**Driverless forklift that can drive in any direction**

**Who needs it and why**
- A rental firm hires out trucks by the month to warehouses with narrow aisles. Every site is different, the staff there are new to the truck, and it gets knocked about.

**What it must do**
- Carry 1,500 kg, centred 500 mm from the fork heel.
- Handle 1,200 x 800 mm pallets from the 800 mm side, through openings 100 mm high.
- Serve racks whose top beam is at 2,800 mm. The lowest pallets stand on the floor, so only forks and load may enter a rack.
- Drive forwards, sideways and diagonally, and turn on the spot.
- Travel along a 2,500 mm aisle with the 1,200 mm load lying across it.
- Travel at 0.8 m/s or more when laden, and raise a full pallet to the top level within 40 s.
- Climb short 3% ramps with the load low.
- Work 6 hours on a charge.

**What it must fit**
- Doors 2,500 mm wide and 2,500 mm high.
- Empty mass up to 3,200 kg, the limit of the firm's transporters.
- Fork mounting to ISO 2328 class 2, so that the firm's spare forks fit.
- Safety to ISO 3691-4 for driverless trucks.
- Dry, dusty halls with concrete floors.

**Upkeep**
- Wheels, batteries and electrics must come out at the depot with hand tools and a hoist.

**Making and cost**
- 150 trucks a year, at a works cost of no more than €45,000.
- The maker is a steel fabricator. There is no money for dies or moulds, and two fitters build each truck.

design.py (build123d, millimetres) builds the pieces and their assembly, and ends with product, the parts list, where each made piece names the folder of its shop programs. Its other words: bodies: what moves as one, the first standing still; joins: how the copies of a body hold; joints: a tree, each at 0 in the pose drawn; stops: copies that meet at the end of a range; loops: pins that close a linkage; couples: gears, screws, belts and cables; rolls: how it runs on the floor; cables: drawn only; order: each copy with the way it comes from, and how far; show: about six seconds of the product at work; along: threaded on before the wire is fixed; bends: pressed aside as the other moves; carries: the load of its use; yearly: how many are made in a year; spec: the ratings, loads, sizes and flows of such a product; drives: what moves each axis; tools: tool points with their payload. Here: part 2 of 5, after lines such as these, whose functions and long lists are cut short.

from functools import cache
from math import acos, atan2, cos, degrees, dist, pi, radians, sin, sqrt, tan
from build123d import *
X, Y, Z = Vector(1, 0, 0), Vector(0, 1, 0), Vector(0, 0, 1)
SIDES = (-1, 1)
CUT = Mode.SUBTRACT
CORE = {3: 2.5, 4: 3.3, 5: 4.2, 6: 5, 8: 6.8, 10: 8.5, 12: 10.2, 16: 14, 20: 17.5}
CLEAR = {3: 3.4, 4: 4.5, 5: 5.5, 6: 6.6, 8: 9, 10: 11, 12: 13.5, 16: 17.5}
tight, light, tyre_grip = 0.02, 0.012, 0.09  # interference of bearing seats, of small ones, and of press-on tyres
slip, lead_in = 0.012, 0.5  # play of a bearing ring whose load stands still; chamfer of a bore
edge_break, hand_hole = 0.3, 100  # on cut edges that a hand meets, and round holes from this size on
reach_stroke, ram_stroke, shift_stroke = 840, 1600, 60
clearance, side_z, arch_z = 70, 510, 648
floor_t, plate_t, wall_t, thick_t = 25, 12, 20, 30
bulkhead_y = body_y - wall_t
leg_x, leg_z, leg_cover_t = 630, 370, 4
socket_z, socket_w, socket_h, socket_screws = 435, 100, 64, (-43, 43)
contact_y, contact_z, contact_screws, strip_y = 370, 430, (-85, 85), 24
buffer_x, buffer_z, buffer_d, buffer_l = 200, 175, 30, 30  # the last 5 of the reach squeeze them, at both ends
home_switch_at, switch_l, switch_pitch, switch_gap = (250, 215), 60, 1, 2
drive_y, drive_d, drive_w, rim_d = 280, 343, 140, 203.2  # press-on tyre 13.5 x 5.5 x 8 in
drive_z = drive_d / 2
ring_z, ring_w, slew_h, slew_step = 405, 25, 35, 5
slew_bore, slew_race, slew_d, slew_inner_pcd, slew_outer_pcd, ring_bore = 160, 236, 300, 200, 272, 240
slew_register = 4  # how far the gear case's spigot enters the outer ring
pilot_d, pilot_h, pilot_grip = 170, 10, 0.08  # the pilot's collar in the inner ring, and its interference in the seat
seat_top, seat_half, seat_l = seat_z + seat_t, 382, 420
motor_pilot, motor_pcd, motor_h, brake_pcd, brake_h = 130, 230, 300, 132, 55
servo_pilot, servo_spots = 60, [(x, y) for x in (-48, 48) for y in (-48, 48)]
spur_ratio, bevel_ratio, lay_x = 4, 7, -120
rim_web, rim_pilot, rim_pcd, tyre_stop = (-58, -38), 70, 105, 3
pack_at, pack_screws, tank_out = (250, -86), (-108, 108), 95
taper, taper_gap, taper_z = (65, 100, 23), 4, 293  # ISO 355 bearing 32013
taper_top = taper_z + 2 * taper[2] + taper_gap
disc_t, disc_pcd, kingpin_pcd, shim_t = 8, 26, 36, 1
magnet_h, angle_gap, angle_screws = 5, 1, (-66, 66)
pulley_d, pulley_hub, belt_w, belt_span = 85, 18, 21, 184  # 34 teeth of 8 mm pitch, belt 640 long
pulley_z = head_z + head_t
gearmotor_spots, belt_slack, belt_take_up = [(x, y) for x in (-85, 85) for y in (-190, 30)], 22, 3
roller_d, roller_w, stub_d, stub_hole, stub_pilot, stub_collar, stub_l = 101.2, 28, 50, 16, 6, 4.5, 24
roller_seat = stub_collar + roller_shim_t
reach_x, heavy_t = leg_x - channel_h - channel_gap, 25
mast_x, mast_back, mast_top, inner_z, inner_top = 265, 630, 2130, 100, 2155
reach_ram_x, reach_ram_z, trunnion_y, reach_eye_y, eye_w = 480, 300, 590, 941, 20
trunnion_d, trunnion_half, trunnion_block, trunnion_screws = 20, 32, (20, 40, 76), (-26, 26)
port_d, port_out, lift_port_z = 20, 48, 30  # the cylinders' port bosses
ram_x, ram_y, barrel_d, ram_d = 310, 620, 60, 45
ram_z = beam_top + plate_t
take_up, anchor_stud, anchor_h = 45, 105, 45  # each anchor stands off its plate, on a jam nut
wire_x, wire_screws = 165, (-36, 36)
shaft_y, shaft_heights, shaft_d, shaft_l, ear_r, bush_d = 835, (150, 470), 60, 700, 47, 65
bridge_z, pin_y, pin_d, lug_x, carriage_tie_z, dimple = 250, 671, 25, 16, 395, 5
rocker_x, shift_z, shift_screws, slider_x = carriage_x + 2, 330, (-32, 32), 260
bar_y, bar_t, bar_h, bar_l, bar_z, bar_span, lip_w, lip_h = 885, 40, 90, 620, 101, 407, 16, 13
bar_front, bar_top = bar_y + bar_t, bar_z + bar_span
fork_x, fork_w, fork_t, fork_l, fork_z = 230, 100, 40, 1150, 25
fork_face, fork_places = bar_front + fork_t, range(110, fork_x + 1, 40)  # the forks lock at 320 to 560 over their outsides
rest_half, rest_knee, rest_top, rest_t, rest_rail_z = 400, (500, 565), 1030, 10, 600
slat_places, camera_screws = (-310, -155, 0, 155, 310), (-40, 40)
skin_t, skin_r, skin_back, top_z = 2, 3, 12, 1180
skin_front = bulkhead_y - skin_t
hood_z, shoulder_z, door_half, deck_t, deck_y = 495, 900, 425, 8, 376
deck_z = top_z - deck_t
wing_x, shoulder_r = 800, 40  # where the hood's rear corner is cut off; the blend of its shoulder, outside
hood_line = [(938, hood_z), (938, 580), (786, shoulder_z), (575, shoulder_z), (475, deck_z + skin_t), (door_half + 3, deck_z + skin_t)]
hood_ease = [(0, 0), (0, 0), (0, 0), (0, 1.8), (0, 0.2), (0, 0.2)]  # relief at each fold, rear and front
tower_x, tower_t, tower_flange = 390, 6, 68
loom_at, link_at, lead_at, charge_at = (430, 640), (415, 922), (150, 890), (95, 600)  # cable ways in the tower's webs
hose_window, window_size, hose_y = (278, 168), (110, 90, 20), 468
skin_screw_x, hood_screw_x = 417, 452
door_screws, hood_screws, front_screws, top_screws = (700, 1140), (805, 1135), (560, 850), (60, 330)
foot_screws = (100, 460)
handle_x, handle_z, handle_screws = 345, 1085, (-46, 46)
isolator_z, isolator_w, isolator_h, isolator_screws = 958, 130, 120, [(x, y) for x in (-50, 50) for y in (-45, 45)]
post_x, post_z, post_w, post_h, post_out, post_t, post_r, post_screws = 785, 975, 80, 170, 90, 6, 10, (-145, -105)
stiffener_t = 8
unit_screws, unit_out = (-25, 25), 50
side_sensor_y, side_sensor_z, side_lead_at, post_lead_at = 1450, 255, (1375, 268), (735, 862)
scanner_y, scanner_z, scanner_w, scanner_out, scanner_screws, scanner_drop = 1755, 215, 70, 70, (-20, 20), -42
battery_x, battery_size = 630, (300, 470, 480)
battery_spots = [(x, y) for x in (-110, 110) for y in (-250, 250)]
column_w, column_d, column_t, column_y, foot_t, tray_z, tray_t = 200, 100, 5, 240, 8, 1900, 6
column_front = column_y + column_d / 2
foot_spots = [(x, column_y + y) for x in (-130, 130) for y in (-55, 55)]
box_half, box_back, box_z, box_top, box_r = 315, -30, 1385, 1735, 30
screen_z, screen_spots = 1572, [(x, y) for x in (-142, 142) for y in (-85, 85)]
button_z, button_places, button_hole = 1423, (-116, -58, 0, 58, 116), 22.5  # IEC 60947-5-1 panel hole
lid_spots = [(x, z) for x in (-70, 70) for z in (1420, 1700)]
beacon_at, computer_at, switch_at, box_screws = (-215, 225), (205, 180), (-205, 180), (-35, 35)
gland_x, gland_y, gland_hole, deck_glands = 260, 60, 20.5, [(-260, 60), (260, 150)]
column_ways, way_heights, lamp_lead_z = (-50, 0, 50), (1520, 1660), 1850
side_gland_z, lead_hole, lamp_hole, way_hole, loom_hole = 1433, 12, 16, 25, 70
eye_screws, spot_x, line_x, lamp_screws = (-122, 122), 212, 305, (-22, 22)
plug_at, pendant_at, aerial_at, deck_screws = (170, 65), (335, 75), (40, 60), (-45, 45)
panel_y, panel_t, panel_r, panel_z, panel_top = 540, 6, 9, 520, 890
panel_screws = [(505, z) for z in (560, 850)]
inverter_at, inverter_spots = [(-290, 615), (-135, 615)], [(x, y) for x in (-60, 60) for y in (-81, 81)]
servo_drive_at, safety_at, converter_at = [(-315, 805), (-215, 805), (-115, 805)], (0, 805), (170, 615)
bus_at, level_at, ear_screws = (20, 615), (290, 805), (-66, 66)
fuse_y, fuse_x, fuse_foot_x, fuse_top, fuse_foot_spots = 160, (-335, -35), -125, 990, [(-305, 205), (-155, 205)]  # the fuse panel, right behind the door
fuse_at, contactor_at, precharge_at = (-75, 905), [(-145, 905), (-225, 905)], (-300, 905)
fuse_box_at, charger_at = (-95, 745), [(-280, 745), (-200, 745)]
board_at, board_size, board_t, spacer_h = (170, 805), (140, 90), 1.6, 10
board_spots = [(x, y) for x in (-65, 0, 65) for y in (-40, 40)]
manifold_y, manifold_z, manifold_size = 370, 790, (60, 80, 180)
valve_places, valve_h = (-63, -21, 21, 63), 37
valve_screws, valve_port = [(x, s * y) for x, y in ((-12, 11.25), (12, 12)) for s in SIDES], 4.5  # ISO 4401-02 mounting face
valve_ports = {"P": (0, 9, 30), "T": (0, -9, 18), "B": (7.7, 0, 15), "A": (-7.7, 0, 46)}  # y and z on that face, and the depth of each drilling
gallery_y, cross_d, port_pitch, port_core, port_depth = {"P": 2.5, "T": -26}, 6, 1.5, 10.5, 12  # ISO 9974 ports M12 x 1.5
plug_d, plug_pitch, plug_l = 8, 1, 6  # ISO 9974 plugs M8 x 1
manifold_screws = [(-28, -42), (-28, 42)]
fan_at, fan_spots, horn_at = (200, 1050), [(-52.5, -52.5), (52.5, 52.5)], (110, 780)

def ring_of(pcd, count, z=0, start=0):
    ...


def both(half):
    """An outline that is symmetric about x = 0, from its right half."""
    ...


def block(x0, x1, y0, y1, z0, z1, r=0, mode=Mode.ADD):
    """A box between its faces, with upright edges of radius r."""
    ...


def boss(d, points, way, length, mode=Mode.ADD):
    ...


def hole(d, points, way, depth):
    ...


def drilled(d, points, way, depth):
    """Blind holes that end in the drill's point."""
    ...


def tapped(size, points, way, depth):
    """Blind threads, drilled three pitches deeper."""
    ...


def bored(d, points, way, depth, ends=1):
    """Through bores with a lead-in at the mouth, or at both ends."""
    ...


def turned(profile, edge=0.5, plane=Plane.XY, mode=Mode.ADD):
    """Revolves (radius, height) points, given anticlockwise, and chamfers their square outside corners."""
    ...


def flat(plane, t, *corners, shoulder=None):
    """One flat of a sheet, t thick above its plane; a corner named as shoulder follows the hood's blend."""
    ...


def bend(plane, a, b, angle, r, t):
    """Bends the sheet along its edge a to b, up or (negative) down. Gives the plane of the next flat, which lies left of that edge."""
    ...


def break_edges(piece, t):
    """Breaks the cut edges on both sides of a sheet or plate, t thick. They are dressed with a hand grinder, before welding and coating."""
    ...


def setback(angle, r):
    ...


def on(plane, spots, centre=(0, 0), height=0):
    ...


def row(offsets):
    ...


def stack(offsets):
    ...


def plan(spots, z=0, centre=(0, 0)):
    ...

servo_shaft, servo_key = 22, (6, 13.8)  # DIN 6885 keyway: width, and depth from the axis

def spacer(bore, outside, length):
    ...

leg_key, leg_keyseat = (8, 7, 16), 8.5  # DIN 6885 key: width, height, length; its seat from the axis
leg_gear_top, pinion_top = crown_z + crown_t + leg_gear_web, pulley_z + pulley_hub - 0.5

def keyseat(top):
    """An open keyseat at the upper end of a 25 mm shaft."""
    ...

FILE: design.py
def make_fork_bar():
    """ISO 2328 class 2 bar; the lower one is the same, turned over."""
    with BuildPart() as bar:
        block(-bar_l / 2, bar_l / 2, 0, bar_t, -bar_h, 0)
        block(-bar_l / 2, bar_l / 2, 0, bar_t - lip_w, -lip_h, 0, mode=CUT)
        tapped(8, [(s * x, bar_t - lip_w / 2, 0) for s in SIDES for x in fork_places], -Z, 22)
        tapped(5, [(x, bar_t, 20 - bar_h) for x in camera_screws], -Y, 12)
        for s in SIDES:
            tapped(12, [(s * bar_l / 2, bar_t / 2, -bar_h / 2 - 5)], -s * X, 24)
    return bar.part


rest_bolts = (bar_z + bar_h / 2 + 5, bar_top - bar_h / 2 - 5)


def make_backrest_post(dressed=True):
    out = rest_half - rest_t - bar_l / 2
    angle = degrees(atan2(out, rest_knee[1] - rest_knee[0]))
    back = setback(angle, 12) + setback(angle, 12 + rest_t)
    slant, knee, half = dist((0, rest_knee[0]), (out, rest_knee[1])) - back, rest_knee[0] + 10, bar_t / 2
    with BuildPart() as post:
        flat(Plane.YZ, rest_t, (-half, bar_z + 20), (half, bar_z + 20), (half, knee), (-half, knee))
        leg = bend(Plane.YZ, (-half, knee), (half, knee), angle, 12, rest_t)
        flat(leg, rest_t, (-half, 0), (half, 0), (half, slant), (-half, slant))
        top = bend(leg, (-half, slant), (half, slant), -angle, 12, rest_t)
        flat(top, rest_t, (-half, 0), (half, 0), (half, rest_top - top.origin.Z), (-half, rest_top - top.origin.Z))
        hole(CLEAR[12], [(0, 0, z) for z in rest_bolts], X, rest_t)
        if dressed:
            break_edges(post, rest_t)
    return post.part


def make_backrest_rail():
    with BuildPart() as rail:
        block(rest_t - rest_half, rest_half - rest_t, -bar_t / 2, bar_t / 2, 0, rest_t)
    return rail.part


def make_backrest_slat():
    with BuildPart() as slat:
        block(-15, 15, -4, 4, 0, rest_top - rest_rail_z - 2 * rest_t)
    return slat.part


# ---------------------------------------------------------------- tower and covers

tower_back = skin_back + skin_t
lean = degrees(atan2(bulkhead_y - deck_y - skin_t, hood_line[-1][1] - shoulder_z))


def tower_side(mounts):
    edge = 2 * tower_t
    y0, y1, z0, z1, y2 = tower_back + edge, skin_front - edge, leg_z + edge, deck_z - edge, deck_y - 8
    web = Plane.YZ.offset(tower_x)
    with BuildPart() as side:
        flat(web, tower_t, (y0, z0), (y1, z0), (y1, shoulder_z - 5), (y2, z1), (y0, z1))
        for a, b in (((y0, z0), (y0, z1)), ((y0, z1), (y2, z1)), ((y1, shoulder_z - 5), (y1, z0)), ((y1, z0), (y0, z0))):
            flange = bend(web, a, b, 90, tower_t, tower_t)
            u0, u1 = (flange.to_local_coords(web.from_local_coords(p)).X for p in (a, b))
            flat(flange, tower_t, (u0, 0), (u1, 0), (u1, tower_flange), (u0, tower_flange))
        hole(loom_hole, on(web, [loom_at, link_at, lead_at, charge_at]), X, tower_t)
        hole(CLEAR[6], on(web, panel_screws), X, tower_t)
        hole(6, [(skin_screw_x, tower_back, z) for z in door_screws] + [(hood_screw_x, tower_back, z) for z in hood_screws], Y, tower_t)
        hole(6, [(x, skin_front, z) for x in (skin_screw_x, hood_screw_x) for z in front_screws], -Y, tower_t)
        hole(6, [(x, y, deck_z) for x in (skin_screw_x, hood_screw_x) for y in top_screws], -Z, tower_t)
        hole(CLEAR[10], [(hood_screw_x, y, leg_z) for y in foot_screws], Z, tower_t)
        for d, spots in mounts:
            hole(d, on(web, spots), X, tower_t)
    return side.part


def left_of(part):
    with BuildPart() as twin:
        add(mirror(part, Plane.YZ, mode=Mode.PRIVATE))
    return twin.part


def make_right_tower():
    return tower_side([(CLEAR[8], [(manifold_y + y, manifold_z + z) for y, z in manifold_screws])])


def make_left_tower():
    return left_of(tower_side([(112, [fan_at]), (4, [(fan_at[0] + y, fan_at[1] + z) for y, z in fan_spots]), (5, [(horn_at[0], horn_at[1] + z) for z in wire_screws])]))


def make_right_hood(dressed=True):
    """Band, slope, shoulder, flank and lip of the hood, folded from one strip."""
    ways = [degrees(atan2(b[1] - a[1], b[0] - a[0])) for a, b in zip(hood_line, hood_line[1:])]
    turns = [0, *(a - b for a, b in zip(ways, ways[1:])), 0]
    radii = [shoulder_r - skin_t if corner == hood_line[2] else skin_r for corner in hood_line]
    backs = [setback(turn, r + skin_t * (turn < 0)) for turn, r in zip(turns, radii)]
    spans = [(max(tower_back, x - wing_x + skin_back + skin_t * sqrt(2)) + rear, skin_front - max(0, z - shoulder_z) * tan(radians(lean)) - front)
             for (x, z), (rear, front) in zip(hood_line, hood_ease)]
    plane = Plane((hood_line[0][0] - skin_t, 0, hood_z), Y, X)
    with BuildPart() as hood:
        for k, turn in enumerate(turns[1:]):
            length = dist(hood_line[k], hood_line[k + 1]) - backs[k] - backs[k + 1]
            y0, y1 = spans[k:k + 2]
            flat(plane, skin_t, (y0[0], 0), (y0[1], 0), (y1[1], length), (y1[0], length))
            if turn:
                plane = bend(plane, (y1[0], length), (y1[1], length), turn, radii[k + 1], skin_t)
        hole(CLEAR[6], [(hood_screw_x, y, deck_z) for y in top_screws], Z, skin_t)
        if dressed:  # its foot and its lip; the other edges lie in the corner welds
            along = hood.edges().filter_by(Axis.Y)
            chamfer(along.group_by(Axis.Z)[0] + along.group_by(Axis.X)[0], edge_break)
    return hood.part


def make_right_hood_back(dressed=True):
    (x0, z0), (_, z1), (x2, z2), *upper = hood_line
    back = setback(45, skin_r + skin_t)
    fold_x, wing_l, rear = wing_x - back, (x0 - wing_x) * sqrt(2) - back, Plane.XZ.offset(-tower_back)
    fold_z = z1 + (z2 - z1) * (x0 - fold_x) / (x0 - x2)
    with BuildPart() as cheek:
        flat(rear, skin_t, (upper[-1][0], z0), (fold_x, z0), (fold_x, fold_z), (x2, z2), *upper, shoulder=(x2, z2))
        wing = bend(rear, (fold_x, fold_z), (fold_x, z0), -45, skin_r, skin_t)
        flat(wing, skin_t, (-fold_z, 0), (-z0, 0), (-z0, wing_l), (-z1, wing_l))
        hole(CLEAR[6], [(hood_screw_x, skin_back, z) for z in hood_screws], Y, skin_t)
        if dressed:
            break_edges(cheek, skin_t)
    return cheek.part


front_face = Plane((0, skin_front, 0), -X, Y)
knee_z = shoulder_z - setback(lean, skin_r + skin_t)
slope_way = Y.rotate(Axis.X, lean)
front_slope = Plane(Vector(0, skin_front - skin_r, knee_z) + skin_r * slope_way, -X, slope_way)
slope_l = (hood_line[-1][1] - shoulder_z) / cos(radians(lean)) - setback(lean, skin_r + skin_t)


def make_right_hood_front(dressed=True):
    (x0, z0), (_, z1), (x2, _), (x3, _), (x4, _), (x5, _) = hood_line
    with BuildPart() as cheek:
        flat(front_face, skin_t, (-x5, z0), (-x5, knee_z), (-x3 - 6, knee_z), (-x3 - 6, knee_z - 4), (-x3 - 10, knee_z - 4), (-x3 - 10, shoulder_z), (-x2, shoulder_z), (-x0, z1), (-x0, z0), shoulder=(-x2, shoulder_z))
        slope = bend(front_face, (-x3 - 6, knee_z), (-x5, knee_z), -lean, skin_r, skin_t)
        flat(slope, skin_t, (-x3 - 6, 0), (-x5, 0), (-x5, slope_l), (-x4, slope_l))
        with BuildSketch(front_face), Locations((-640, 700)), GridLocations(1, 22, 1, 7):
            SlotOverall(160, 7)
        extrude(amount=skin_t, mode=CUT)
        hole(CLEAR[6], [(hood_screw_x, skin_front, z) for z in front_screws], Y, skin_t)
        hole(CLEAR[6], [(post_x, skin_front, post_z + z) for z in post_screws], Y, skin_t)
        hole(lead_hole, [(post_lead_at[0], skin_front, post_lead_at[1])], Y, skin_t)
        if dressed:
            break_edges(cheek, skin_t)
    return cheek.part


def make_hood_stiffener():
    """Carries the stop button's post, inside the hood's front."""
    with BuildPart() as strip:
        block(post_x - 32, post_x + 13, -stiffener_t / 2, stiffener_t / 2, side_z + 10, shoulder_z - skin_t)
        fillet(strip.edges().filter_by(Axis.Y).group_by(Axis.Z)[-1].sort_by(Axis.X)[-1], shoulder_r - skin_t)
        hole(6, [(post_x, -stiffener_t / 2, post_z + z) for z in post_screws], Y, stiffener_t)
    return strip.part


def make_left_hood(dressed=True):
    return left_of(make_right_hood(dressed))


def make_left_hood_back(dressed=True):
    return left_of(make_right_hood_back(dressed))


def make_left_hood_front(dressed=True):
    return left_of(make_right_hood_front(dressed))


def make_front_cover(dressed=True):
    half = door_half + 2
    with BuildPart() as cover:
        flat(front_face, skin_t, (-half, hood_z), (half, hood_z), (half, knee_z), (-half, knee_z))
        slope = bend(front_face, (-half, knee_z), (half, knee_z), -lean, skin_r, skin_t)
        flat(slope, skin_t, (-half, 0), (half, 0), (half, slope_l), (-half, slope_l))
        with BuildSketch(slope), Locations((-hose_window[0], hose_window[1])):
            RectangleRounded(*window_size)
        extrude(amount=skin_t, mode=CUT)
        hole(CLEAR[6], [(s * skin_screw_x, skin_front, z) for s in SIDES for z in front_screws], Y, skin_t)
        if dressed:
            break_edges(cover, skin_t)
    return cover.part


def make_door(dressed=True):
    """It draws off backward, over the skirt's arch and the isolator."""
    half, crown, foot = door_half, arch_z + 2, arch_z - 37
    with BuildPart() as door:
        with BuildSketch(Plane.XZ) as outline:
            with BuildLine():
                Polyline((-half, foot), (-half, top_z), (half, top_z), (half, foot))
                ThreePointArc((half, foot), (0, crown), (-half, foot))
            make_face()
            fillet(outline.vertices(), 5)
            with Locations((0, isolator_z)):
                RectangleRounded(isolator_w + 4, isolator_h + 4, 12, mode=CUT)
        extrude(amount=skin_t, dir=-Y)
        hole(CLEAR[6], [(s * skin_screw_x, 0, z) for s in SIDES for z in door_screws], -Y, skin_t)
        hole(CLEAR[5], [(s * handle_x, 0, handle_z + z) for s in SIDES for z in handle_screws], -Y, skin_t)
        if dressed:
            break_edges(door, skin_t)
    return door.part


def make_deck(dressed=True):
    with BuildPart() as deck:
        block(-door_half - 2, door_half + 2, tower_back + 1, deck_y - 1, 0, deck_t, r=4)
        block(-75, 75, column_y - 35, column_y + 35, 0, deck_t, r=15, mode=CUT)
        hole(8, plan(foot_spots), Z, deck_t)
        hole(CLEAR[6], [(s * skin_screw_x, y, 0) for s in SIDES for y in top_screws], Z, deck_t)
        hole(CLEAR[6], plan(row(deck_screws), 0, plug_at) + plan(row(deck_screws), 0, pendant_at), Z, deck_t)
        hole(44, plan([plug_at]), Z, deck_t)
        hole(gland_hole, plan(deck_glands), Z, deck_t)
        hole(12, plan([aerial_at]), Z, deck_t)
        hole(14, plan([pendant_at]), Z, deck_t)
        if dressed:
            break_edges(deck, deck_t)
    return deck.part


def make_isolator_plate():
    with BuildPart() as plate:
        block(-isolator_w / 2, isolator_w / 2, 0, tower_t, isolator_z - isolator_h / 2, deck_z)
        hole(72, [(0, 0, isolator_z)], Y, tower_t)
        hole(CLEAR[5], on(Plane.XZ, isolator_screws, (0, isolator_z)), Y, tower_t)
    return plate.part


def angle_bracket(width, down, out):
    """Leg down from the origin on z = 0, shelf out along z with its top at y = 0."""
    half, edge = width / 2, post_r + post_t
    flat(Plane.XY, post_t, (-half, -down), (half, -down), (half, -edge), (-half, -edge))
    shelf = bend(Plane.XY, (-half, -edge), (half, -edge), 90, post_r, post_t)
    flat(shelf, post_t, (-half, 0), (half, 0), (half, out - edge - 8), (half - 8, out - edge), (8 - half, out - edge), (-half, out - edge - 8))


def make_sensor_post():
    with BuildPart() as post:
        angle_bracket(post_w, post_h, post_out)
        hole(CLEAR[6], plan(stack(post_screws)), Z, post_t)
        hole(CLEAR[5], [(x, 0, unit_out) for x in unit_screws], -Y, post_t)
    return post.part


def make_scanner_bracket():
    with BuildPart() as bracket:
        angle_bracket(scanner_w, 56, scanner_out + 36)
        hole(CLEAR[6], plan(row(scanner_screws), 0, (0, scanner_drop)), Z, post_t)
        hole(CLEAR[5], [(x, 0, scanner_out) for x in scanner_screws], -Y, post_t)
    return bracket.part


# ---------------------------------------------------------------- column, screen box and head

column_z = top_z + foot_t


def make_column():
    with BuildPart() as column:
        block(-column_w / 2, column_w / 2, -column_d / 2, column_d / 2, column_z, tray_z, r=2 * column_t)
        block(column_t - column_w / 2, column_w / 2 - column_t, column_t - column_d / 2, column_d / 2 - column_t, column_z, tray_z, r=column_t, mode=CUT)
        hole(5, [(x, column_d / 2, z) for x, z in lid_spots], -Y, column_t)
        hole(way_hole, [(x, -column_d / 2, z) for x in column_ways for z in way_heights], Y, column_t)
        hole(lamp_hole, [(x, column_d / 2, lamp_lead_z) for x in column_ways[::2]], -Y, column_t)
    return column.part


def make_column_foot():
    with BuildPart() as foot:
        block(-150, 150, column_y - 75, column_y + 75, 0, foot_t, r=12)
        block(-75, 75, column_y - 35, column_y + 35, 0, foot_t, r=15, mode=CUT)
        hole(CLEAR[8], plan(foot_spots), Z, foot_t)
    return foot.part


def make_head_tray(dressed=True):
    with BuildPart() as tray:
        with BuildSketch():
            Polygon(*both([(170, -75), (340, -45), (340, 45), (170, 75)]), align=None)
            Circle(30, mode=CUT)
        extrude(amount=tray_t, dir=Z)
        hole(CLEAR[6], plan(row(eye_screws)) + [(s * x, y, 0) for s in SIDES for x in (spot_x, line_x) for y in lamp_screws], Z, tray_t)
        if dressed:
            break_edges(tray, tray_t)
    return tray.part


def make_screen_box(dressed=True):
    half, deep = box_half - box_r - skin_t, column_front - box_back - box_r - skin_t
    rear = Plane.XZ.offset(-box_back - skin_t)
    with BuildPart() as box:
        flat(rear, skin_t, (-half, box_z), (half, box_z), (half, box_top), (-half, box_top))
        for s in SIDES:
            low, high = sorted((-s * box_z, -s * box_top))
            side = bend(rear, (s * half, -s * low), (s * half, -s * high), -90, box_r, skin_t)
            flat(side, skin_t, (low, 0), (high, 0), (high, deep), (low, deep))
        with BuildSketch(rear), Locations((0, screen_z)):
            RectangleRounded(266, 204, 4)
        extrude(amount=skin_t, mode=CUT)
        hole(CLEAR[4], on(rear, screen_spots, (0, screen_z)), -Y, skin_t)
        hole(button_hole, on(rear, row(button_places), (0, button_z)), -Y, skin_t)
        hole(gland_hole, [(-box_half, column_y, side_gland_z)], X, skin_t)
        if dressed:
            break_edges(box, skin_t)
    return box.part


def box_plate():
    half = box_half - skin_t
    with BuildSketch() as outline:
        Polygon(*both([(half, box_back + skin_t), (half, column_front), (column_w / 2, column_front), (column_w / 2, column_front - column_d)]), align=None)
        fillet(outline.vertices().group_by(Axis.Y)[0], box_r)
    extrude(outline.sketch, skin_t, dir=Z)


def make_box_roof():
    with BuildPart() as roof:
        box_plate()
        hole(CLEAR[5], plan(row(box_screws), 0, beacon_at), Z, skin_t)
        hole(14, plan([beacon_at]), Z, skin_t)
    return roof.part


def make_box_floor():
    with BuildPart() as bottom:
        box_plate()
        hole(CLEAR[5], plan(stack(box_screws), 0, computer_at) + plan(stack(box_screws), 0, switch_at), Z, skin_t)
        hole(gland_hole, plan([(-gland_x, gland_y), (gland_x, gland_y)]), Z, skin_t)
    return bottom.part


def make_box_lid(dressed=True):
    with BuildPart() as lid:
        with BuildSketch(Plane.XZ):
            with Locations((0, (box_z + box_top) / 2)):
                RectangleRounded(2 * box_half, box_top - box_z, 4)
                with GridLocations(410, 20, 2, 8):
                    SlotOverall(130, 6, mode=CUT)
        extrude(amount=-skin_t)
        hole(CLEAR[5], on(Plane.XZ, lid_spots), Y, skin_t)
        if dressed:
            break_edges(lid, skin_t)
    return lid.part


# ---------------------------------------------------------------- panel, board and manifold

panel_face, fuse_face = Plane.XZ.offset(-panel_y), Plane.XZ.offset(-fuse_y)
ear_units, fuse_units = [*servo_drive_at, safety_at, converter_at, bus_at], [fuse_at, *contactor_at, precharge_at, fuse_box_at, *charger_at]


def make_panel():
    half, rear = tower_x - panel_r - panel_t, panel_face.offset(-panel_t)
    with BuildPart() as panel:
        flat(rear, panel_t, (-half, panel_z), (half, panel_z), (half, panel_top), (-half, panel_top))
        for s in SIDES:
            low, high = sorted((-s * panel_z, -s * panel_top))
            side = bend(rear, (s * half, -s * low), (s * half, -s * high), 90, panel_r, panel_t)
            flat(side, panel_t, (low, 0), (high, 0), (high, 42), (low, 42))
            hole(6, [(s * tower_x, y, z) for y, z in panel_screws], -s * X, panel_t)
        hole(5, [p for c in inverter_at for p in on(panel_face, inverter_spots, c)] + [p for c in ear_units for p in on(panel_face, stack(ear_screws), c)] + on(panel_face, row(wire_screws), level_at), Y, panel_t)
        hole(3, on(panel_face, board_spots, board_at), Y, panel_t)
    return panel.part


def make_fuse_panel():
    (x0, x1), heel, back = fuse_x, seat_top + panel_r + panel_t, fuse_face.offset(-panel_t)
    with BuildPart() as panel:
        flat(back, panel_t, (x0, heel), (fuse_foot_x, heel), (fuse_foot_x, heel + 50), (x1, heel + 140), (x1, fuse_top), (x0, fuse_top))
        foot = bend(back, (fuse_foot_x, heel), (x0, heel), -90, panel_r, panel_t)
        flat(foot, panel_t, (-fuse_foot_x, 0), (-x0, 0), (-x0, 42), (-fuse_foot_x, 42))
        hole(CLEAR[8], plan(fuse_foot_spots, seat_top), Z, panel_t)
        hole(5, [p for c in fuse_units for p in on(fuse_face, stack(ear_screws), c)], Y, panel_t)
    return panel.part


def make_valve_board():
    with BuildPart() as board:
        block(-board_size[0] / 2, board_size[0] / 2, -board_size[1] / 2, board_size[1] / 2, 0, board_t)
        hole(3.2, plan(board_spots), Z, board_t)
    return board.part


port_y = manifold_size[1] / 2
work_ports = [(valve_ports[name][2], port_y, z) for z in valve_places for name in "BA"]
work_depths = [port_y - valve_ports[name][0] + 1 for _ in valve_places for name in "BA"]
main_ports = [(valve_ports[name][2], gallery_y[name], s * manifold_size[2] / 2) for s in SIDES for name in "PT"]
tank_crossings = [(valve_ports["T"][2], -port_y, z + valve_ports["T"][1]) for z in valve_places]
tank_tap = plug_l + 2 * plug_pitch
valve_drillings = [((0, y, z + dz), depth - 1) for z in valve_places for y, dz, depth in valve_ports.values()]
valve_taps = [(0, y, z + dz) for z in valve_places for y, dz in valve_screws]


def make_manifold():
    """Pressure and tank galleries run under four valves (reach, tilt, shift, lift); plugged cross holes reach the tank gallery, and the work ports face forward.
    Every face with a port is milled, for the seals of fittings and plugs."""
    deep, wide, high = manifold_size
    with BuildPart() as manifold:
        block(0, deep, -wide / 2, wide / 2, -high / 2, high / 2)
        hole(port_core, main_ports[:2], Z, high)
        for p in main_ports:
            hole(12, [p], -Z if p[2] > 0 else Z, port_depth)
        for p, depth in zip(work_ports, work_depths):
            drilled(cross_d, [p], -Y, depth)
        drilled(port_core, work_ports, -Y, port_depth + 3 * port_pitch)
        hole(12, work_ports, -Y, port_depth)
        drilled(CORE[6], tank_crossings, Y, port_y + 3)
        drilled(plug_d - plug_pitch, tank_crossings, Y, tank_tap + 2 * plug_pitch)
        hole(plug_d, tank_crossings, Y, tank_tap)
        for p, depth in valve_drillings:
            drilled(valve_port, [p], X, depth)
        tapped(5, valve_taps, X, 9)
        tapped(8, [(deep, y, z) for y, z in manifold_screws], -X, 14)
    return manifold.part

# ---------------------------------------------------------------- standard parts

KEY = {3: 2.5, 4: 3, 5: 4, 6: 5, 8: 6, 10: 8, 12: 10, 16: 14, 20: 17}


def hexagon(across, z0, z1, mode=Mode.ADD):
    with BuildSketch(Plane.XY.offset(z0)) as section:
        RegularPolygon(across / 2, 6, major_radius=False)
    extrude(section.sketch, z1 - z0, dir=Z, mode=mode)


@cache
def screw(name):
    """ISO 4762 cap, ISO 7380 button, ISO 10642 countersunk or ISO 4026 set screw, such as "ISO4762 M8x20"."""
    standard, size = name.split(" M")
    d, length = map(int, size.split("x"))
    r = d / 2
    cap, dome, rise = {3: 2.75, 4: 3.5, 5: 4.25, 6: 5, 8: 6.5, 10: 8, 12: 9, 16: 12, 20: 15}[d], {4: 3.8, 5: 4.75, 6: 5.25}.get(d, 0.875 * d), 0.55 * d
    head = {"ISO4762": [(r, 0), (cap, 0), (cap, 0.9 * d), (cap - 0.1 * d, d)],
            "ISO7380": [(r, 0), (dome, 0), (dome, 0.15 * rise), (0.78 * dome, 0.65 * rise), (0.44 * dome, rise)],
            "ISO10642": [(r, -0.62 * d), (1.12 * d, 0)],
            "ISO4026": [(r, 0)]}[standard]
    top = head[-1][1]
    with BuildPart() as part:
        turned([(0, -length), (r - 0.5, -length), (r, 0.5 - length), *head, (0, top)], 0)
        hexagon(KEY[d] if standard == "ISO4762" else 0.6 * d, top - 0.4 * d, top, CUT)
    return part.part


def make_lock_nut():  # ISO 7040 M16
    with BuildPart() as nut:
        hexagon(24, 0, 14.8)
        turned([(8, 14.8), (11.3, 14.8), (9.6, 19.6), (8, 19.6)], 0)
        hole(16, [(0, 0, 0)], Z, 20)
    return nut.part


def washer(bore, outside, t):
    with BuildPart() as ring:
        turned([(bore / 2, 0), (outside / 2, 0), (outside / 2, t), (bore / 2, t)], 0)
    return ring.part


def thin_nut(bore, across, t):
    with BuildPart() as nut:
        hexagon(across, 0, t)
        hole(bore, [(0, 0, 0)], Z, t)
    return nut.part


def ball_ring(size, inner):
    """A ring of a sealed ball bearing; the inner one carries the row of balls."""
    bore, outside, w = size
    r = (bore + 0.32 * (outside - bore)) / 2 + 0.05 * (not inner)
    race = [(r, 0), (r, 0.3 * w), (r + 0.3 * w, 0.5 * w), (r, 0.7 * w), (r, w)]
    with BuildPart() as ring:
        turned([(bore / 2, w), (bore / 2, 0), *race] if inner else [(outside / 2, 0), (outside / 2, w), *race[::-1]], 0)
    return ring.part


def make_taper_cone():
    with BuildPart() as cone:
        turned([(taper[0] / 2, 0), (40, 0), (40, 3), (45, 4), (41.5, 22), (taper[0] / 2, 22)], 0)
    return cone.part


def make_taper_cup():
    with BuildPart() as cup:
        turned([(44.75, 5.5), (taper[1] / 2, 5.5), (taper[1] / 2, taper[2]), (41.35, taper[2])], 0)
    return cup.part


def make_mast_roller():
    """Combined bearing: the radial roller, and in its end the axial one, which is set to 0.2 of play. Both turn on needles; drawn as one piece"""
    low, high = roller_seat, roller_seat + roller_w
    with BuildPart() as roller:
        turned([(stub_d / 2, low), (33, low), (33, low + 1), (roller_d / 2 - 2, low + 1), (roller_d / 2, low + 3), (roller_d / 2, high - 2), (roller_d / 2 - 2, high), (17, high),
                (15, high + 3.8), (0, high + 3.8), (0, low + stub_l + 0.5), (stub_d / 2, low + stub_l + 0.5)], 0)
    return roller.part


def make_slide_bush():
    return spacer(shaft_d + 0.08, bush_d + tight, heavy_t)


def make_pivot_bush():
    with BuildPart() as bush:
        turned([(shaft_d / 2 + 0.04, -wall_t), ((bush_d + tight) / 2, -wall_t), ((bush_d + tight) / 2, 0), (bush_d / 2 + 6, 0), (bush_d / 2 + 6, 1.5), (shaft_d / 2 + 0.04, 1.5)], lead_in)
    return bush.part


def tyre(bore, outside, width):
    with BuildPart() as band:
        with BuildSketch(Plane.XZ) as section:
            Polygon((bore / 2, -width / 2), (bore / 2 + 8, -width / 2), (outside / 2, 4 - width / 2), (outside / 2, width / 2 - 4), (bore / 2 + 8, width / 2), (bore / 2, width / 2), align=None)
            fillet(section.vertices().group_by(Axis.X)[-1], 8)
        revolve(axis=Axis.Z)
    return band.part


def make_leg_key():
    width, height, length = leg_key
    with BuildPart() as key:
        with BuildSketch(Plane.YZ.offset(leg_keyseat)):
            SlotCenterToCenter(2 * (length - width / 2), width, rotation=90)
        extrude(amount=height)
        block(0, 20, -width, width, 0, length, mode=CUT)
    return key.part


def make_leg_pulley():
    r = pulley_d / 2
    with BuildPart() as pulley:
        turned([(12.5, 0), (17, 0), (17, 1.5), (r + 4, 1.5), (r + 4, 3), (r, 3), (r, belt_w + 3.5), (r + 4, belt_w + 3.5), (r + 4, belt_w + 5), (17, belt_w + 5),
                (17, pulley_hub), (12.5, pulley_hub)], 0)
        block(0, 15.8, -leg_key[0] / 2, leg_key[0] / 2, 0, pulley_hub, mode=CUT)
    return pulley.part


def make_leg_belt():
    with BuildPart() as belt:
        with BuildSketch():
            SlotCenterToCenter(belt_span, pulley_d + 7, rotation=90)
            SlotCenterToCenter(belt_span, pulley_d, rotation=90, mode=CUT)
        extrude(amount=belt_w)
    return belt.part


def make_buffer():
    with BuildPart() as buffer:
        turned([(0, -10), (4, -10), (4, 0), (buffer_d / 2, 0), (buffer_d / 2, buffer_l - 3), (buffer_d / 2 - 3, buffer_l), (0, buffer_l)], 0)
    return buffer.part


def make_gland():
    with BuildPart() as gland:
        turned([(6.5, -13), (10, -13), (10, 0), (11.5, 0), (11.5, 20), (9, 26), (6.5, 26)], 0)
        hexagon(24, 0, 5)
        hole(13, [(0, 0, 0)], Z, 5)
    return gland.part


def grommet(d, t):
    """For a hole of d in a wall of t, which lies under z = 0; the narrow lip goes through."""
    r, bore = d / 2, d / 2 - min(4, d / 5)
    with BuildPart() as ring:
        turned([(bore, -t - 2), (r, -t - 2), (r + 1, -t), (r, -t), (r, 0), (r + 3, 0), (r + 2, 2), (bore, 2)], 0)
    return ring.part


def oblong_grommet(w, h, r, t):
    """For a window of w x h with corners of r, in a wall of t under z = 0."""
    with BuildPart() as ring:
        for grow, z0, z1, mode in ((0.8, -t - 2, -t, Mode.ADD), (0, -t, 0, Mode.ADD), (2, 0, 2, Mode.ADD), (-2, -t - 2, 2, CUT)):
            block(-w / 2 - grow, w / 2 + grow, -h / 2 - grow, h / 2 + grow, z0, z1, r + grow, mode)
    return ring.part


def make_proximity_switch():
    with BuildPart() as switch:
        turned([(0, 0), (5.3, 0), (5.3, 2), (6, 2), (6, switch_l - 10), (5, switch_l - 10), (4, switch_l), (0, switch_l)], 0)
    return switch.part


def make_board_spacer():
    with BuildPart() as post:
        hexagon(5.5, 0, spacer_h)
        boss(3, [(0, 0, 0)], -Z, 5.5)
        hole(3, [(0, 0, spacer_h)], -Z, 7)
    return post.part


def fitting(nipple):
    with BuildPart() as part:
        hexagon(17, 0, 6)
        boss(12, [(0, 0, 0)], -Z, 10)
        if nipple:
            boss(13, [(0, 0, 6)], Z, nipple)
            hole(6, [(0, 0, -10)], Z, nipple + 16)
    return part.part


def make_tank_plug():
    """Its collar carries a captive seal."""
    with BuildPart() as plug:
        turned([(0, -plug_l), (plug_d / 2, -plug_l), (plug_d / 2, 0), (6, 0), (6, 4), (0, 4)], 0)
        hexagon(4, 0, 4, CUT)
    return plug.part


def make_pressure_sensor():
    with BuildPart() as sensor:
        hexagon(19, 0, 8)
        turned([(0, -10), (6, -10), (6, 0), (9.5, 0), (9.5, 32), (6, 32), (6, 40), (0, 40)], 0)
    return sensor.part


def make_angle_magnet():
    with BuildPart() as magnet:
        hexagon(13, 0, magnet_h)
        boss(8, [(0, 0, 0)], -Z, disc_t)
    return magnet.part


def make_angle_sensor():
    """Reads the magnet on the kingpin, and caps the upper bearing."""
    room = taper_top + disc_t + magnet_h + angle_gap - pulley_z
    with BuildPart() as sensor:
        block(angle_screws[0] - 8, angle_screws[1] + 8, -12, 12, 0, 3, r=4)
        hole(100, [(0, 0, 0)], Z, 3)
        turned([(48, 0), (54, 0), (54, room + 7), (0, room + 7), (0, room), (48, room)], 0)
        hole(CLEAR[5], plan(row(angle_screws)), Z, 3)
    return sensor.part


# ---------------------------------------------------------------- bought drives

def make_gear_case():
    low, high, face, spigot = drive_d + 5, ring_z - 15, -drive_w / 2 - 8, ring_bore / 2 - 0.02
    with BuildPart() as case:
        boss(slew_d, [(0, 0, low)], Z, ring_z - low)
        boss(216, [(lay_x, 0, low)], Z, high - low)
        turned([(0, ring_z), (spigot, ring_z), (spigot, ring_z + ring_w + slew_register), (0, ring_z + ring_w + slew_register)])  # centres ring gear and slewing bearing
        boss(100, [(0, 0, ring_z)], Z, 75)
        block(face - 94, face, -58, 58, drive_z, low, r=18)
        boss(230, [(face, 0, drive_z)], -X, 94)
        boss(120, [(face - 94, 0, drive_z)], -X, 8)
        hole(198, [(lay_x, 0, low + 6)], Z, high - low - 12)
        hole(54, [(0, 0, low + 6)], Z, high - low - 12)
        hole(45.1, [(0, 0, low + 6)], Z, 140)
        hole(30.1, [(lay_x, 0, drive_z)], Z, high - 3 - drive_z)
        hole(206, [(-102, 0, drive_z)], -X, 48.1)
        hole(55.1, [(face, 0, drive_z)], -X, 90)
        hole(10, ring_of(slew_outer_pcd, 8, ring_z), -Z, 18)
    return case.part


spur_z, spur_w, motor_shaft = drive_d + 11.1, 29.8, 28
spur_pinion_r, crown_r = -lay_x / (spur_ratio + 1), 98


def make_gear_input():
    with BuildPart() as shaft:
        turned([(0, spur_z), (spur_pinion_r - 0.1, spur_z), (spur_pinion_r - 0.1, spur_z + spur_w), (22.5, spur_z + spur_w), (22.5, 490), (motor_shaft / 2 + 1, 490), (motor_shaft / 2 + 0.02, 489), (motor_shaft / 2 + 0.02, 438), (0, 438)], 0)
        block(0, 17.3, -4, 4, 442, 490, mode=CUT)
    return shaft.part


def make_gear_layshaft():
    wheel_r, cone = spur_pinion_r * spur_ratio - 0.1, lambda h: (h / bevel_ratio - 0.2, drive_z + h)
    with BuildPart() as shaft:
        turned([(0, drive_z + 68), cone(68), cone(crown_r), (13.8, drive_z + 104), (15, drive_z + 104), (15, spur_z), (wheel_r, spur_z), (wheel_r, spur_z + spur_w), (0, spur_z + spur_w)], 0)
    return shaft.part


def make_gear_output():
    cone = lambda r: (r, lay_x - r / bevel_ratio)
    with BuildPart() as shaft:
        turned([(0, -166), (27.5, -166), (27.5, -150), (crown_r, -150), cone(crown_r), cone(68), (60, -138), (27.5, -138), (27.5, -77.9), (70, -77.9), (70, rim_web[0]),
                (rim_pilot / 2 - 0.03, rim_web[0]), (rim_pilot / 2 - 0.03, rim_web[1] - 4), (0, rim_web[1] - 4)], 0)
        hole(12, ring_of(rim_pcd, 6, rim_web[0]), -Z, 18)
    return shaft.part


def slew_race_points(gap):
    r, z = slew_race / 2 + gap, (slew_h + slew_step) / 2
    return [(r, z - 6), (r + 6, z), (r, z + 6)]


def make_slew_inner():
    top = slew_h + slew_step
    with BuildPart() as ring:
        turned([(slew_bore / 2, slew_step), (slew_race / 2, slew_step), *slew_race_points(0), (slew_race / 2, top), (slew_bore / 2, top)], 0)
        hole(pilot_d, [(0, 0, top)], -Z, pilot_h + 0.2)
        hole(10, ring_of(slew_inner_pcd, 6, top), -Z, 26)
    return ring.part


def make_slew_outer():
    with BuildPart() as ring:
        turned([(slew_race / 2 + 0.05, slew_register + 0.5), (ring_bore / 2, slew_register + 0.5), (ring_bore / 2, 0), (slew_d / 2, 0), (slew_d / 2, slew_h), (slew_race / 2 + 0.05, slew_h), *slew_race_points(0.05)[::-1]], 0)
        hole(CLEAR[10], ring_of(slew_outer_pcd, 8), Z, slew_h)
        hole(17.5, ring_of(slew_outer_pcd, 8, slew_h), -Z, 11)
    return ring.part


def make_traction_stator():
    with BuildPart() as motor:
        turned([(0, -4), (motor_pilot / 2 - 0.03, -4), (motor_pilot / 2 - 0.03, 0), (102, 0), (102, 40), (95, 44), (95, 236), (101, 240), (101, motor_h - 8), (93, motor_h), (0, motor_h)], 0)
        boss(34, ring_of(motor_pcd, 4, 0, 45), Z, 16)
        hole(CLEAR[10], ring_of(motor_pcd, 4, 0, 45), Z, 16)
        with Locations((0, 0, motor_h - 30)), PolarLocations(101, 18):
            Box(12, 12, 38, mode=CUT)
        block(-45, 45, 85, 122, 150, 200, r=6)
        hole(motor_shaft + 0.1, [(0, 0, -4)], Z, motor_h + 4)
        hole(101, [(0, 0, 40)], Z, 190)
        hole(6, ring_of(brake_pcd, 3, motor_h), -Z, 16)
    return motor.part


def make_traction_rotor():
    r = motor_shaft / 2
    with BuildPart() as rotor:
        turned([(0, -60), (r, -60), (r, 40.1), (50, 40.1), (50, 229.9), (r, 229.9), (r, motor_h + brake_h - 4), (6, motor_h + brake_h - 4), (6, motor_h + brake_h + 18), (0, motor_h + brake_h + 18)], 0)
        block(0, 17, -4, 4, -55, -15)
    return rotor.part


def make_traction_brake():
    with BuildPart() as brake:
        turned([(14.3, 0), (76, 0), (76, 8), (58, 8), (58, 16), (76, 16), (76, brake_h), (14.3, brake_h)], 1)
        boss(13, ring_of(brake_pcd, 3, 8), Z, 8)
        hole(CLEAR[6], ring_of(brake_pcd, 3), Z, brake_h)
        hole(4, plan(row(wire_screws), brake_h), -Z, 10)
    return brake.part


def make_traction_encoder():
    with BuildPart() as encoder:
        turned([(6.2, 0), (43, 0), (43, 3), (29, 3), (29, 30), (0, 30), (0, 20), (6.2, 20)], 0)
        hole(CLEAR[4], plan(row(wire_screws)), Z, 3)
    return encoder.part


def servo(x, y, z, way, flange=60):
    """A servo of 400 W (60 mm flange) or 750 W (80 mm), with its encoder cap and its plug."""
    half = flange / 2
    block(x - half, x + half, y - half, y + half, z, z + 115, r=7)
    boss(flange - 4, [(x, y, z + 115)], Z, 28)
    boss(18, [Vector(x, y, z + 95) + way * (half - 2)], way, 20)


steer_pinion_z = ring_z - 1


def make_steer_gearmotor():
    nose = steer_pinion_z + ring_w + 8 - seat_top
    with BuildPart() as motor:
        block(-58, 58, -58, 58, 0, 12, r=10)
        turned([(14.03, nose), (25, nose), (25, -28), (servo_pilot / 2 - 0.03, -28), (servo_pilot / 2 - 0.03, 0), (42, 0), (42, 120), (0, 120), (0, 20), (14.03, 20)], 0)
        hole(28.06, [(0, 0, 0)], Z, 20)
        hole(40, [(0, 0, -20)], Z, 20)
        servo(0, 0, 120, Y, 80)
        hole(CLEAR[8], plan(servo_spots), Z, 12)
    return motor.part


def make_steer_shaft():
    end, shoulder = steer_pinion_z + 0.5 - seat_top, steer_pinion_z + ring_w + 2 - seat_top
    with BuildPart() as shaft:
        turned([(0, end), (servo_shaft / 2 - 0.01, end), (servo_shaft / 2 - 0.01, shoulder), (14, shoulder), (14, -19.95), (19, -19.95), (19, -0.05), (14, -0.05), (14, 19), (0, 19)], 0)
        block(0, servo_key[1] - 0.3, 0.01 - servo_key[0] / 2, servo_key[0] / 2 - 0.01, end + 2, shoulder - 2)
        hole(8, [(0, 0, end)], Z, 19)
    return shaft.part


sole_z = clearance + plate_t

def make_leg_gearmotor():
    top = pulley_z - 3
    with BuildPart() as motor:
        block(-98, 98, -226, 45, sole_z, sole_z + 10, r=12)
        block(-68, 68, -215, 68, sole_z, 165, r=40)
        turned([(0, 165), (48, 165), (48, 180), (34, 250), (34, top), (0, top)], 0)
        hole(30.06, [(0, 0, 200)], Z, top - 200)
        hole(44, [(0, 0, 270)], Z, 30)
        servo(0, -160, 165, -Y)
        with BuildSketch(Plane.XY.offset(sole_z)), Locations(*((x, y + (belt_take_up - belt_slack) / 2) for x, y in gearmotor_spots)):
            SlotCenterToCenter(belt_slack + belt_take_up, CLEAR[10], rotation=90)
        extrude(amount=10, mode=CUT)
    return motor.part


def make_leg_shaft():
    with BuildPart() as shaft:
        turned([(0, 201), (15, 201), (15, 270.05), (21, 270.05), (21, 299.95), (15, 299.95), (15, pulley_z), (12.49, pulley_z), (12.49, pinion_top), (0, pinion_top)], 0)
        keyseat(pinion_top)
        hole(10, [(0, 0, pinion_top)], -Z, 22)
    return shaft.part


def barrel(outside, bore, rod, z0, cap, gland, z1):
    turned([(0, z0), (outside / 2, z0), (outside / 2, z1), (rod / 2 + 0.04, z1), (rod / 2 + 0.04, gland), (bore / 2, gland), (bore / 2, cap), (0, cap)], 0)


def piston_rod(bore, rod, z0, z1, *end):
    turned([(0, z0), (bore / 2 - 0.04, z0), (bore / 2 - 0.04, z1), (rod / 2, z1), *end], 0)


reach_cap, reach_piston, reach_gland = 24 - trunnion_y, 24, 26
reach_end = reach_cap + reach_piston + reach_stroke + reach_gland
reach_ports = (reach_cap + 12, reach_end - reach_gland - 12)


def make_reach_barrel():
    """It swings on its trunnion; the port bosses stand up, along -y."""
    with BuildPart() as cylinder:
        block(-trunnion_half, trunnion_half, -trunnion_half, trunnion_half, -18, 18, r=6)
        boss(trunnion_d, [(-trunnion_half - trunnion_block[0], 0, 0)], X, 2 * (trunnion_half + trunnion_block[0]))
        hole(48, [(0, 0, -18)], Z, 36)
        barrel(50, 40, 25, reach_cap - 10, reach_cap, reach_end - reach_gland, reach_end)
        boss(port_d, [(0, -21, z) for z in reach_ports], -Y, port_out - 21)
    return cylinder.part


def make_reach_rod():
    """The eye holds a spherical bearing, whose ball the screw clamps; drawn as one piece"""
    eye = reach_eye_y - trunnion_y
    with BuildPart() as rod:
        piston_rod(40, 25, reach_cap, reach_cap + reach_piston, (12.5, reach_end + 1), (8, reach_end + 2), (8, eye - 14), (0, eye - 14))
        boss(44, [(0, 2 - eye_w / 2, eye)], Y, eye_w - 4)
        boss(28, [(0, -eye_w / 2, eye)], Y, eye_w)
        hole(20.1, [(0, -eye_w / 2, eye)], Y, eye_w)
    return rod.part


def make_lift_barrel():
    with BuildPart() as cylinder:
        barrel(barrel_d, 50, ram_d, 0, 20, 60 + ram_stroke, mast_top + 12 - ram_z)
        boss(25, [(0, 0, 0)], -Z, 10)
        boss(port_d, [(26, 0, lift_port_z)], X, port_out - 26)  # port, with the hose-burst valve
    return cylinder.part


def make_lift_ram():
    top = inner_top - ram_z
    with BuildPart() as ram:
        piston_rod(50, ram_d, 20, 60, (ram_d / 2, top), (0, top))
        hole(16, [(0, 0, top)], -Z, 32)
    return ram.part


tilt_in, tilt_out, tilt_pins = 11.5, 22.5, shaft_y - pin_y


def make_tilt_barrel():
    with BuildPart() as cylinder:
        barrel(76, 63, 32, 28, 38, 58 + tilt_in + tilt_out, 108)
        boss(44, [(0.5 - lug_x, 0, 0)], X, 2 * lug_x - 1)
        block(0.5 - lug_x, lug_x - 0.5, -22, 22, 0, 28)
        hole(pin_d, [(-lug_x, 0, 0)], X, 2 * lug_x)
    return cylinder.part


def make_tilt_rod():
    with BuildPart() as rod:
        piston_rod(63, 32, 38 + tilt_in, 58 + tilt_in, (16, tilt_pins - 35), (0, tilt_pins - 35))
        boss(shaft_d + 24, [(-20, 0, tilt_pins)], X, 40)
        bored(shaft_d + 0.08, [(-20, 0, tilt_pins)], X, 40, 2)
    return rod.part


def make_shift_barrel():
    with BuildPart() as cylinder:
        block(-25, 25, -44, 44, -20, 0, r=20)
        hole(46, [(0, 0, 0)], -Z, 20)
        barrel(50, 40, 22, -70 - 2 * shift_stroke, -55 - 2 * shift_stroke, -30, 0)
        hole(8, plan(stack(shift_screws)), -Z, 18)
    return cylinder.part


def make_shift_rod():
    shoulder = slider_x - rocker_x
    with BuildPart() as rod:
        piston_rod(40, 22, -55 - shift_stroke, -30 - shift_stroke, (11, shoulder), (8, shoulder), (8, shoulder + 48), (0, shoulder + 48))
    return rod.part


def make_chain_anchor():
    with BuildPart() as anchor:
        block(-13, 13, -11, 11, 0, anchor_h, r=3)
        boss(16, [(0, 0, 0)], -Z, anchor_stud)
        for x in (-7, 3):
            block(x, x + 4, -11, 11, 20, anchor_h, mode=CUT)
    return anchor.part


def make_fork():
    """ISO 2328 class 2A fork with two optical sensors in its tip."""
    face, tip, top, lip_y = fork_face, fork_face + fork_l, fork_z + fork_t, bar_front - lip_w - 0.3
    with BuildPart() as fork:
        with BuildSketch(Plane.YZ) as side:
            Polygon((bar_front, fork_z), (tip - 520, fork_z), (tip, top - 20), (tip, top), (face, top), (face, bar_top + 5), (face - 22, bar_top + 27), (bar_y + 4, bar_top + 27),
                    (bar_y + 4, bar_top - lip_h + 1), (lip_y, bar_top - lip_h + 1), (lip_y, bar_top), (bar_front, bar_top), (bar_front, bar_z - 1), (lip_y, bar_z - 1),
                    (lip_y, bar_z + lip_h - 1), (bar_y + 4, bar_z + lip_h - 1), (bar_y + 4, bar_z - 23), (bar_front, bar_z - 23), align=None)
            fillet(side.vertices().sort_by_distance((bar_front, fork_z))[0], 35)
            fillet(side.vertices().sort_by_distance((face, top))[0], 18)
        extrude(amount=fork_w / 2, both=True)
        fillet(fork.edges().filter_by(Axis.Z).group_by(Axis.Y)[-1], 18)
        hole(12, [(s * 20, tip, top - 10) for s in SIDES], -Y, 6)
        hole(CLEAR[8], [(0, bar_front - lip_w / 2, bar_top)], Z, 27)
    return fork.part


def make_power_pack():
    with BuildPart() as pack:
        block(-115, tank_out, -92, 92, 0, 290, r=12)
        boss(36, [(70, -68, 290)], Z, 25)  # filler with breather
        turned([(0, 290), (80, 290), (80, 350), (70, 350), (70, 360), (76, 360), (76, 570), (80, 574), (80, 610), (70, 620), (0, 620)], 0)
        block(-20, 20, -124, 124, 0, 10, r=16)
        boss(34, [(-58, -58, 280)], Z, 45)
        block(-112, -60, -30, 30, 480, 540, r=6)
        hole(CLEAR[10], plan(stack(pack_screws)), Z, 10)
    return pack.part


def make_valve():
    with BuildPart() as valve:
        block(-40, 40, -18, 18, 0, valve_h, r=3)
        for s in SIDES:
            boss(32, [(s * 40, 0, 20)], s * X, 42)
        hole(CLEAR[5], plan(valve_screws), Z, valve_h)
    return valve.part


def make_lift_valve():
    """One seat valve raises, the other lowers by gravity; the knob opens that one by hand."""
    with BuildPart() as valve:
        add(make_valve())
        turned([(0, valve_h), (4, valve_h), (4, valve_h + 8), (9, valve_h + 8), (9, valve_h + 22), (0, valve_h + 22)], 0, Plane((29, 0, 0)))
    return valve.part


# ---------------------------------------------------------------- bought electrics

def make_battery():
    w, l, h = battery_size
    with BuildPart() as pack:
        block(-w / 2, w / 2, -l / 2, l / 2, 0, h - 25, r=6)
        block(-w / 2 - 2, w / 2 + 2, -l / 2 - 2, l / 2 + 2, h - 25, h, r=8)
        block(-w / 2 + 15, w / 2 - 15, -265, 265, 0, 8, r=8)
        boss(28, [(-110, 130, h), (-110, -130, h)], Z, 18)
        hole(CLEAR[10], plan(battery_spots), Z, 8)
    return pack.part


def make_inverter():
    with BuildPart() as inverter:
        block(-70, 70, -90, 90, 0, 10, r=6)
        block(-66, 66, -70, 70, 10, 58, r=10)
        boss(18, [(x, -45, 58) for x in (-48, -24, 0, 24, 48)], Z, 14)
        block(-26, 26, 30, 58, 58, 72, r=3)
        hole(CLEAR[5], plan(inverter_spots), Z, 10)
    return inverter.part


def cased(w, l, h, fins=0):
    """A cased unit on a plate with two ears, with a terminal strip at its foot and either cooling fins or a second strip."""
    with BuildPart() as unit:
        block(-min(w, 40) / 2, min(w, 40) / 2, ear_screws[0] - 8, ear_screws[1] + 8, 0, 3, r=4)
        block(-w / 2, w / 2, -l / 2, l / 2, 0, h, r=4)
        for s in SIDES[:1 if fins else 2]:
            block(3 - w / 2, w / 2 - 3, s * (l / 2 - 6), s * (l / 2 - 22), h, h + 10)
        for k in range(fins):
            block(10 * k - 5 * fins + 3, 10 * k - 5 * fins + 7, 30 - l / 2, l / 2, h - 6, h, mode=CUT)
        hole(CLEAR[5], plan(stack(ear_screws)), Z, 3)
    return unit.part


def boxed(w, l, h, size, spots, r=6):
    """A housing with tapped holes in its base."""
    block(-w / 2, w / 2, -l / 2, l / 2, 0, h, r=r)
    hole(size, plan(spots), Z, 12)


def make_fan():
    with BuildPart() as fan:
        block(-60, 60, -60, 60, 0, 38, r=6)
        hole(114, [(0, 0, 0)], Z, 38)
        boss(46, [(0, 0, 2)], Z, 34)
        with Locations((0, 0, 19)), PolarLocations(40, 7):
            Box(38, 3, 30, rotation=(40, 0, 0))
        hole(CLEAR[4], plan(fan_spots), Z, 38)
    return fan.part


def eared(d, h):
    """A round unit on a strap with two holes."""
    with BuildPart() as unit:
        block(wire_screws[0] - 8, wire_screws[1] + 8, -12, 12, 0, 3, r=4)
        turned([(0, 0), (d / 2, 0), (d / 2, h), (8, h), (6, h + 10), (0, h + 10)], 1)
        hole(CLEAR[5], plan(row(wire_screws)), Z, 3)
    return unit.part


def make_pallet_camera():
    with BuildPart() as camera:
        block(-52, 52, -32, 10, 0, 4, r=4)
        block(-58, 58, -82, -22, -34, 26, r=8)
        hole(22, plan([(-30, -52), (0, -52), (30, -52)], 26), -Z, 3)
        hole(CLEAR[5], plan(row(camera_screws)), Z, 4)
    return camera.part


def make_scanner():
    with BuildPart() as scanner:
        boxed(60, 60, 50, 5, row(scanner_screws), 10)
    return scanner.part


def optics_hood(d, h):
    with BuildPart() as hood:
        turned([(0, 0), (d / 2 - 5, 0), (d / 2, h - 8), (d / 2, h), (0, h)], 2)
    return hood.part


def make_side_sensor():
    with BuildPart() as sensor:
        boxed(84, 72, 26, 5, row(unit_screws), 12)
        block(-42, 42, -36, -10, 26, 72, r=10)
    return sensor.part


def make_stop_base():
    with BuildPart() as base:
        boxed(108, 76, 38, 5, row(unit_screws), 8)
    return base.part


def make_stop_lid():
    with BuildPart() as lid:
        block(-54, 54, -38, 38, 0, 32, r=8)
        chamfer(lid.edges().group_by(Axis.Z)[-1], 4)
        plunger(32, CUT)
    return lid.part


def plunger(z, mode):
    """The stem under a stop knob, with the collar that keeps it in its switch."""
    turned([(0, z - 14), (8, z - 14), (8, z - 10), (5, z - 10), (5, z), (0, z)], 0, mode=mode)


def mushroom(d, h):
    with BuildPart() as knob:
        plunger(0, Mode.ADD)
        turned([(0, 0), (0.3 * d, 0), (0.3 * d, 0.45 * h), (d / 2, 0.55 * h), (d / 2, 0.8 * h), (0.3 * d, h), (0, h)], 0)
    return knob.part


def make_isolator():
    with BuildPart() as switch:
        block(-isolator_w / 2, isolator_w / 2, -isolator_h / 2, isolator_h / 2, 0, 22, r=10)
        hole(96, [(0, 0, 6)], Z, 16)
        boss(68, [(0, 0, 0)], -Z, 80)
        boss(16, [(s * 18, 0, -80) for s in SIDES], -Z, 14)
        plunger(6, CUT)
        hole(5, plan(isolator_screws), Z, 12)
    return switch.part


def make_handle():
    with BuildPart() as handle:
        with BuildSketch(Plane.YZ) as side:
            Polygon(*both([(55, 0), (55, 22)]), align=None)
            fillet(side.vertices().group_by(Axis.Y)[-1], 8)
            Rectangle(72, 30, mode=CUT)
        extrude(amount=13, both=True)
        hole(5, plan(stack(handle_screws)), Z, 12)
    return handle.part


def make_charge_socket():
    with BuildPart() as socket:
        block(-60, 60, -50, 50, 0, 3, r=8)
        block(2 - socket_w / 2, socket_w / 2 - 2, 2 - socket_h / 2, socket_h / 2 - 2, -65, 0, r=6)
        block(-44, 44, -27, 27, -30, 3, r=8, mode=CUT)
        boss(26, plan(row((-20, 20)), -30), Z, 30)
        hole(12, plan(row((-20, 20))), -Z, 25)
        hole(CLEAR[5], plan(stack(socket_screws)), Z, 3)
    return socket.part


def strip_section(y, mode):
    """A copper bar whose wider foot lies in the carrier plate."""
    block(-73, 73, y - 17, y + 17, 3, 6, r=4, mode=mode)
    block(-70, 70, y - 14, y + 14, 6, 13, r=4, mode=mode)


def make_charge_plate():
    with BuildPart() as plate:
        block(-100, 100, -48, 48, 0, 10, r=8)
        for s in SIDES:
            strip_section(s * strip_y, CUT)
        hole(CLEAR[6], plan(row(contact_screws)), Z, 10)
    return plate.part


def make_charge_strip():
    with BuildPart() as strip:
        strip_section(0, Mode.ADD)
    return strip.part
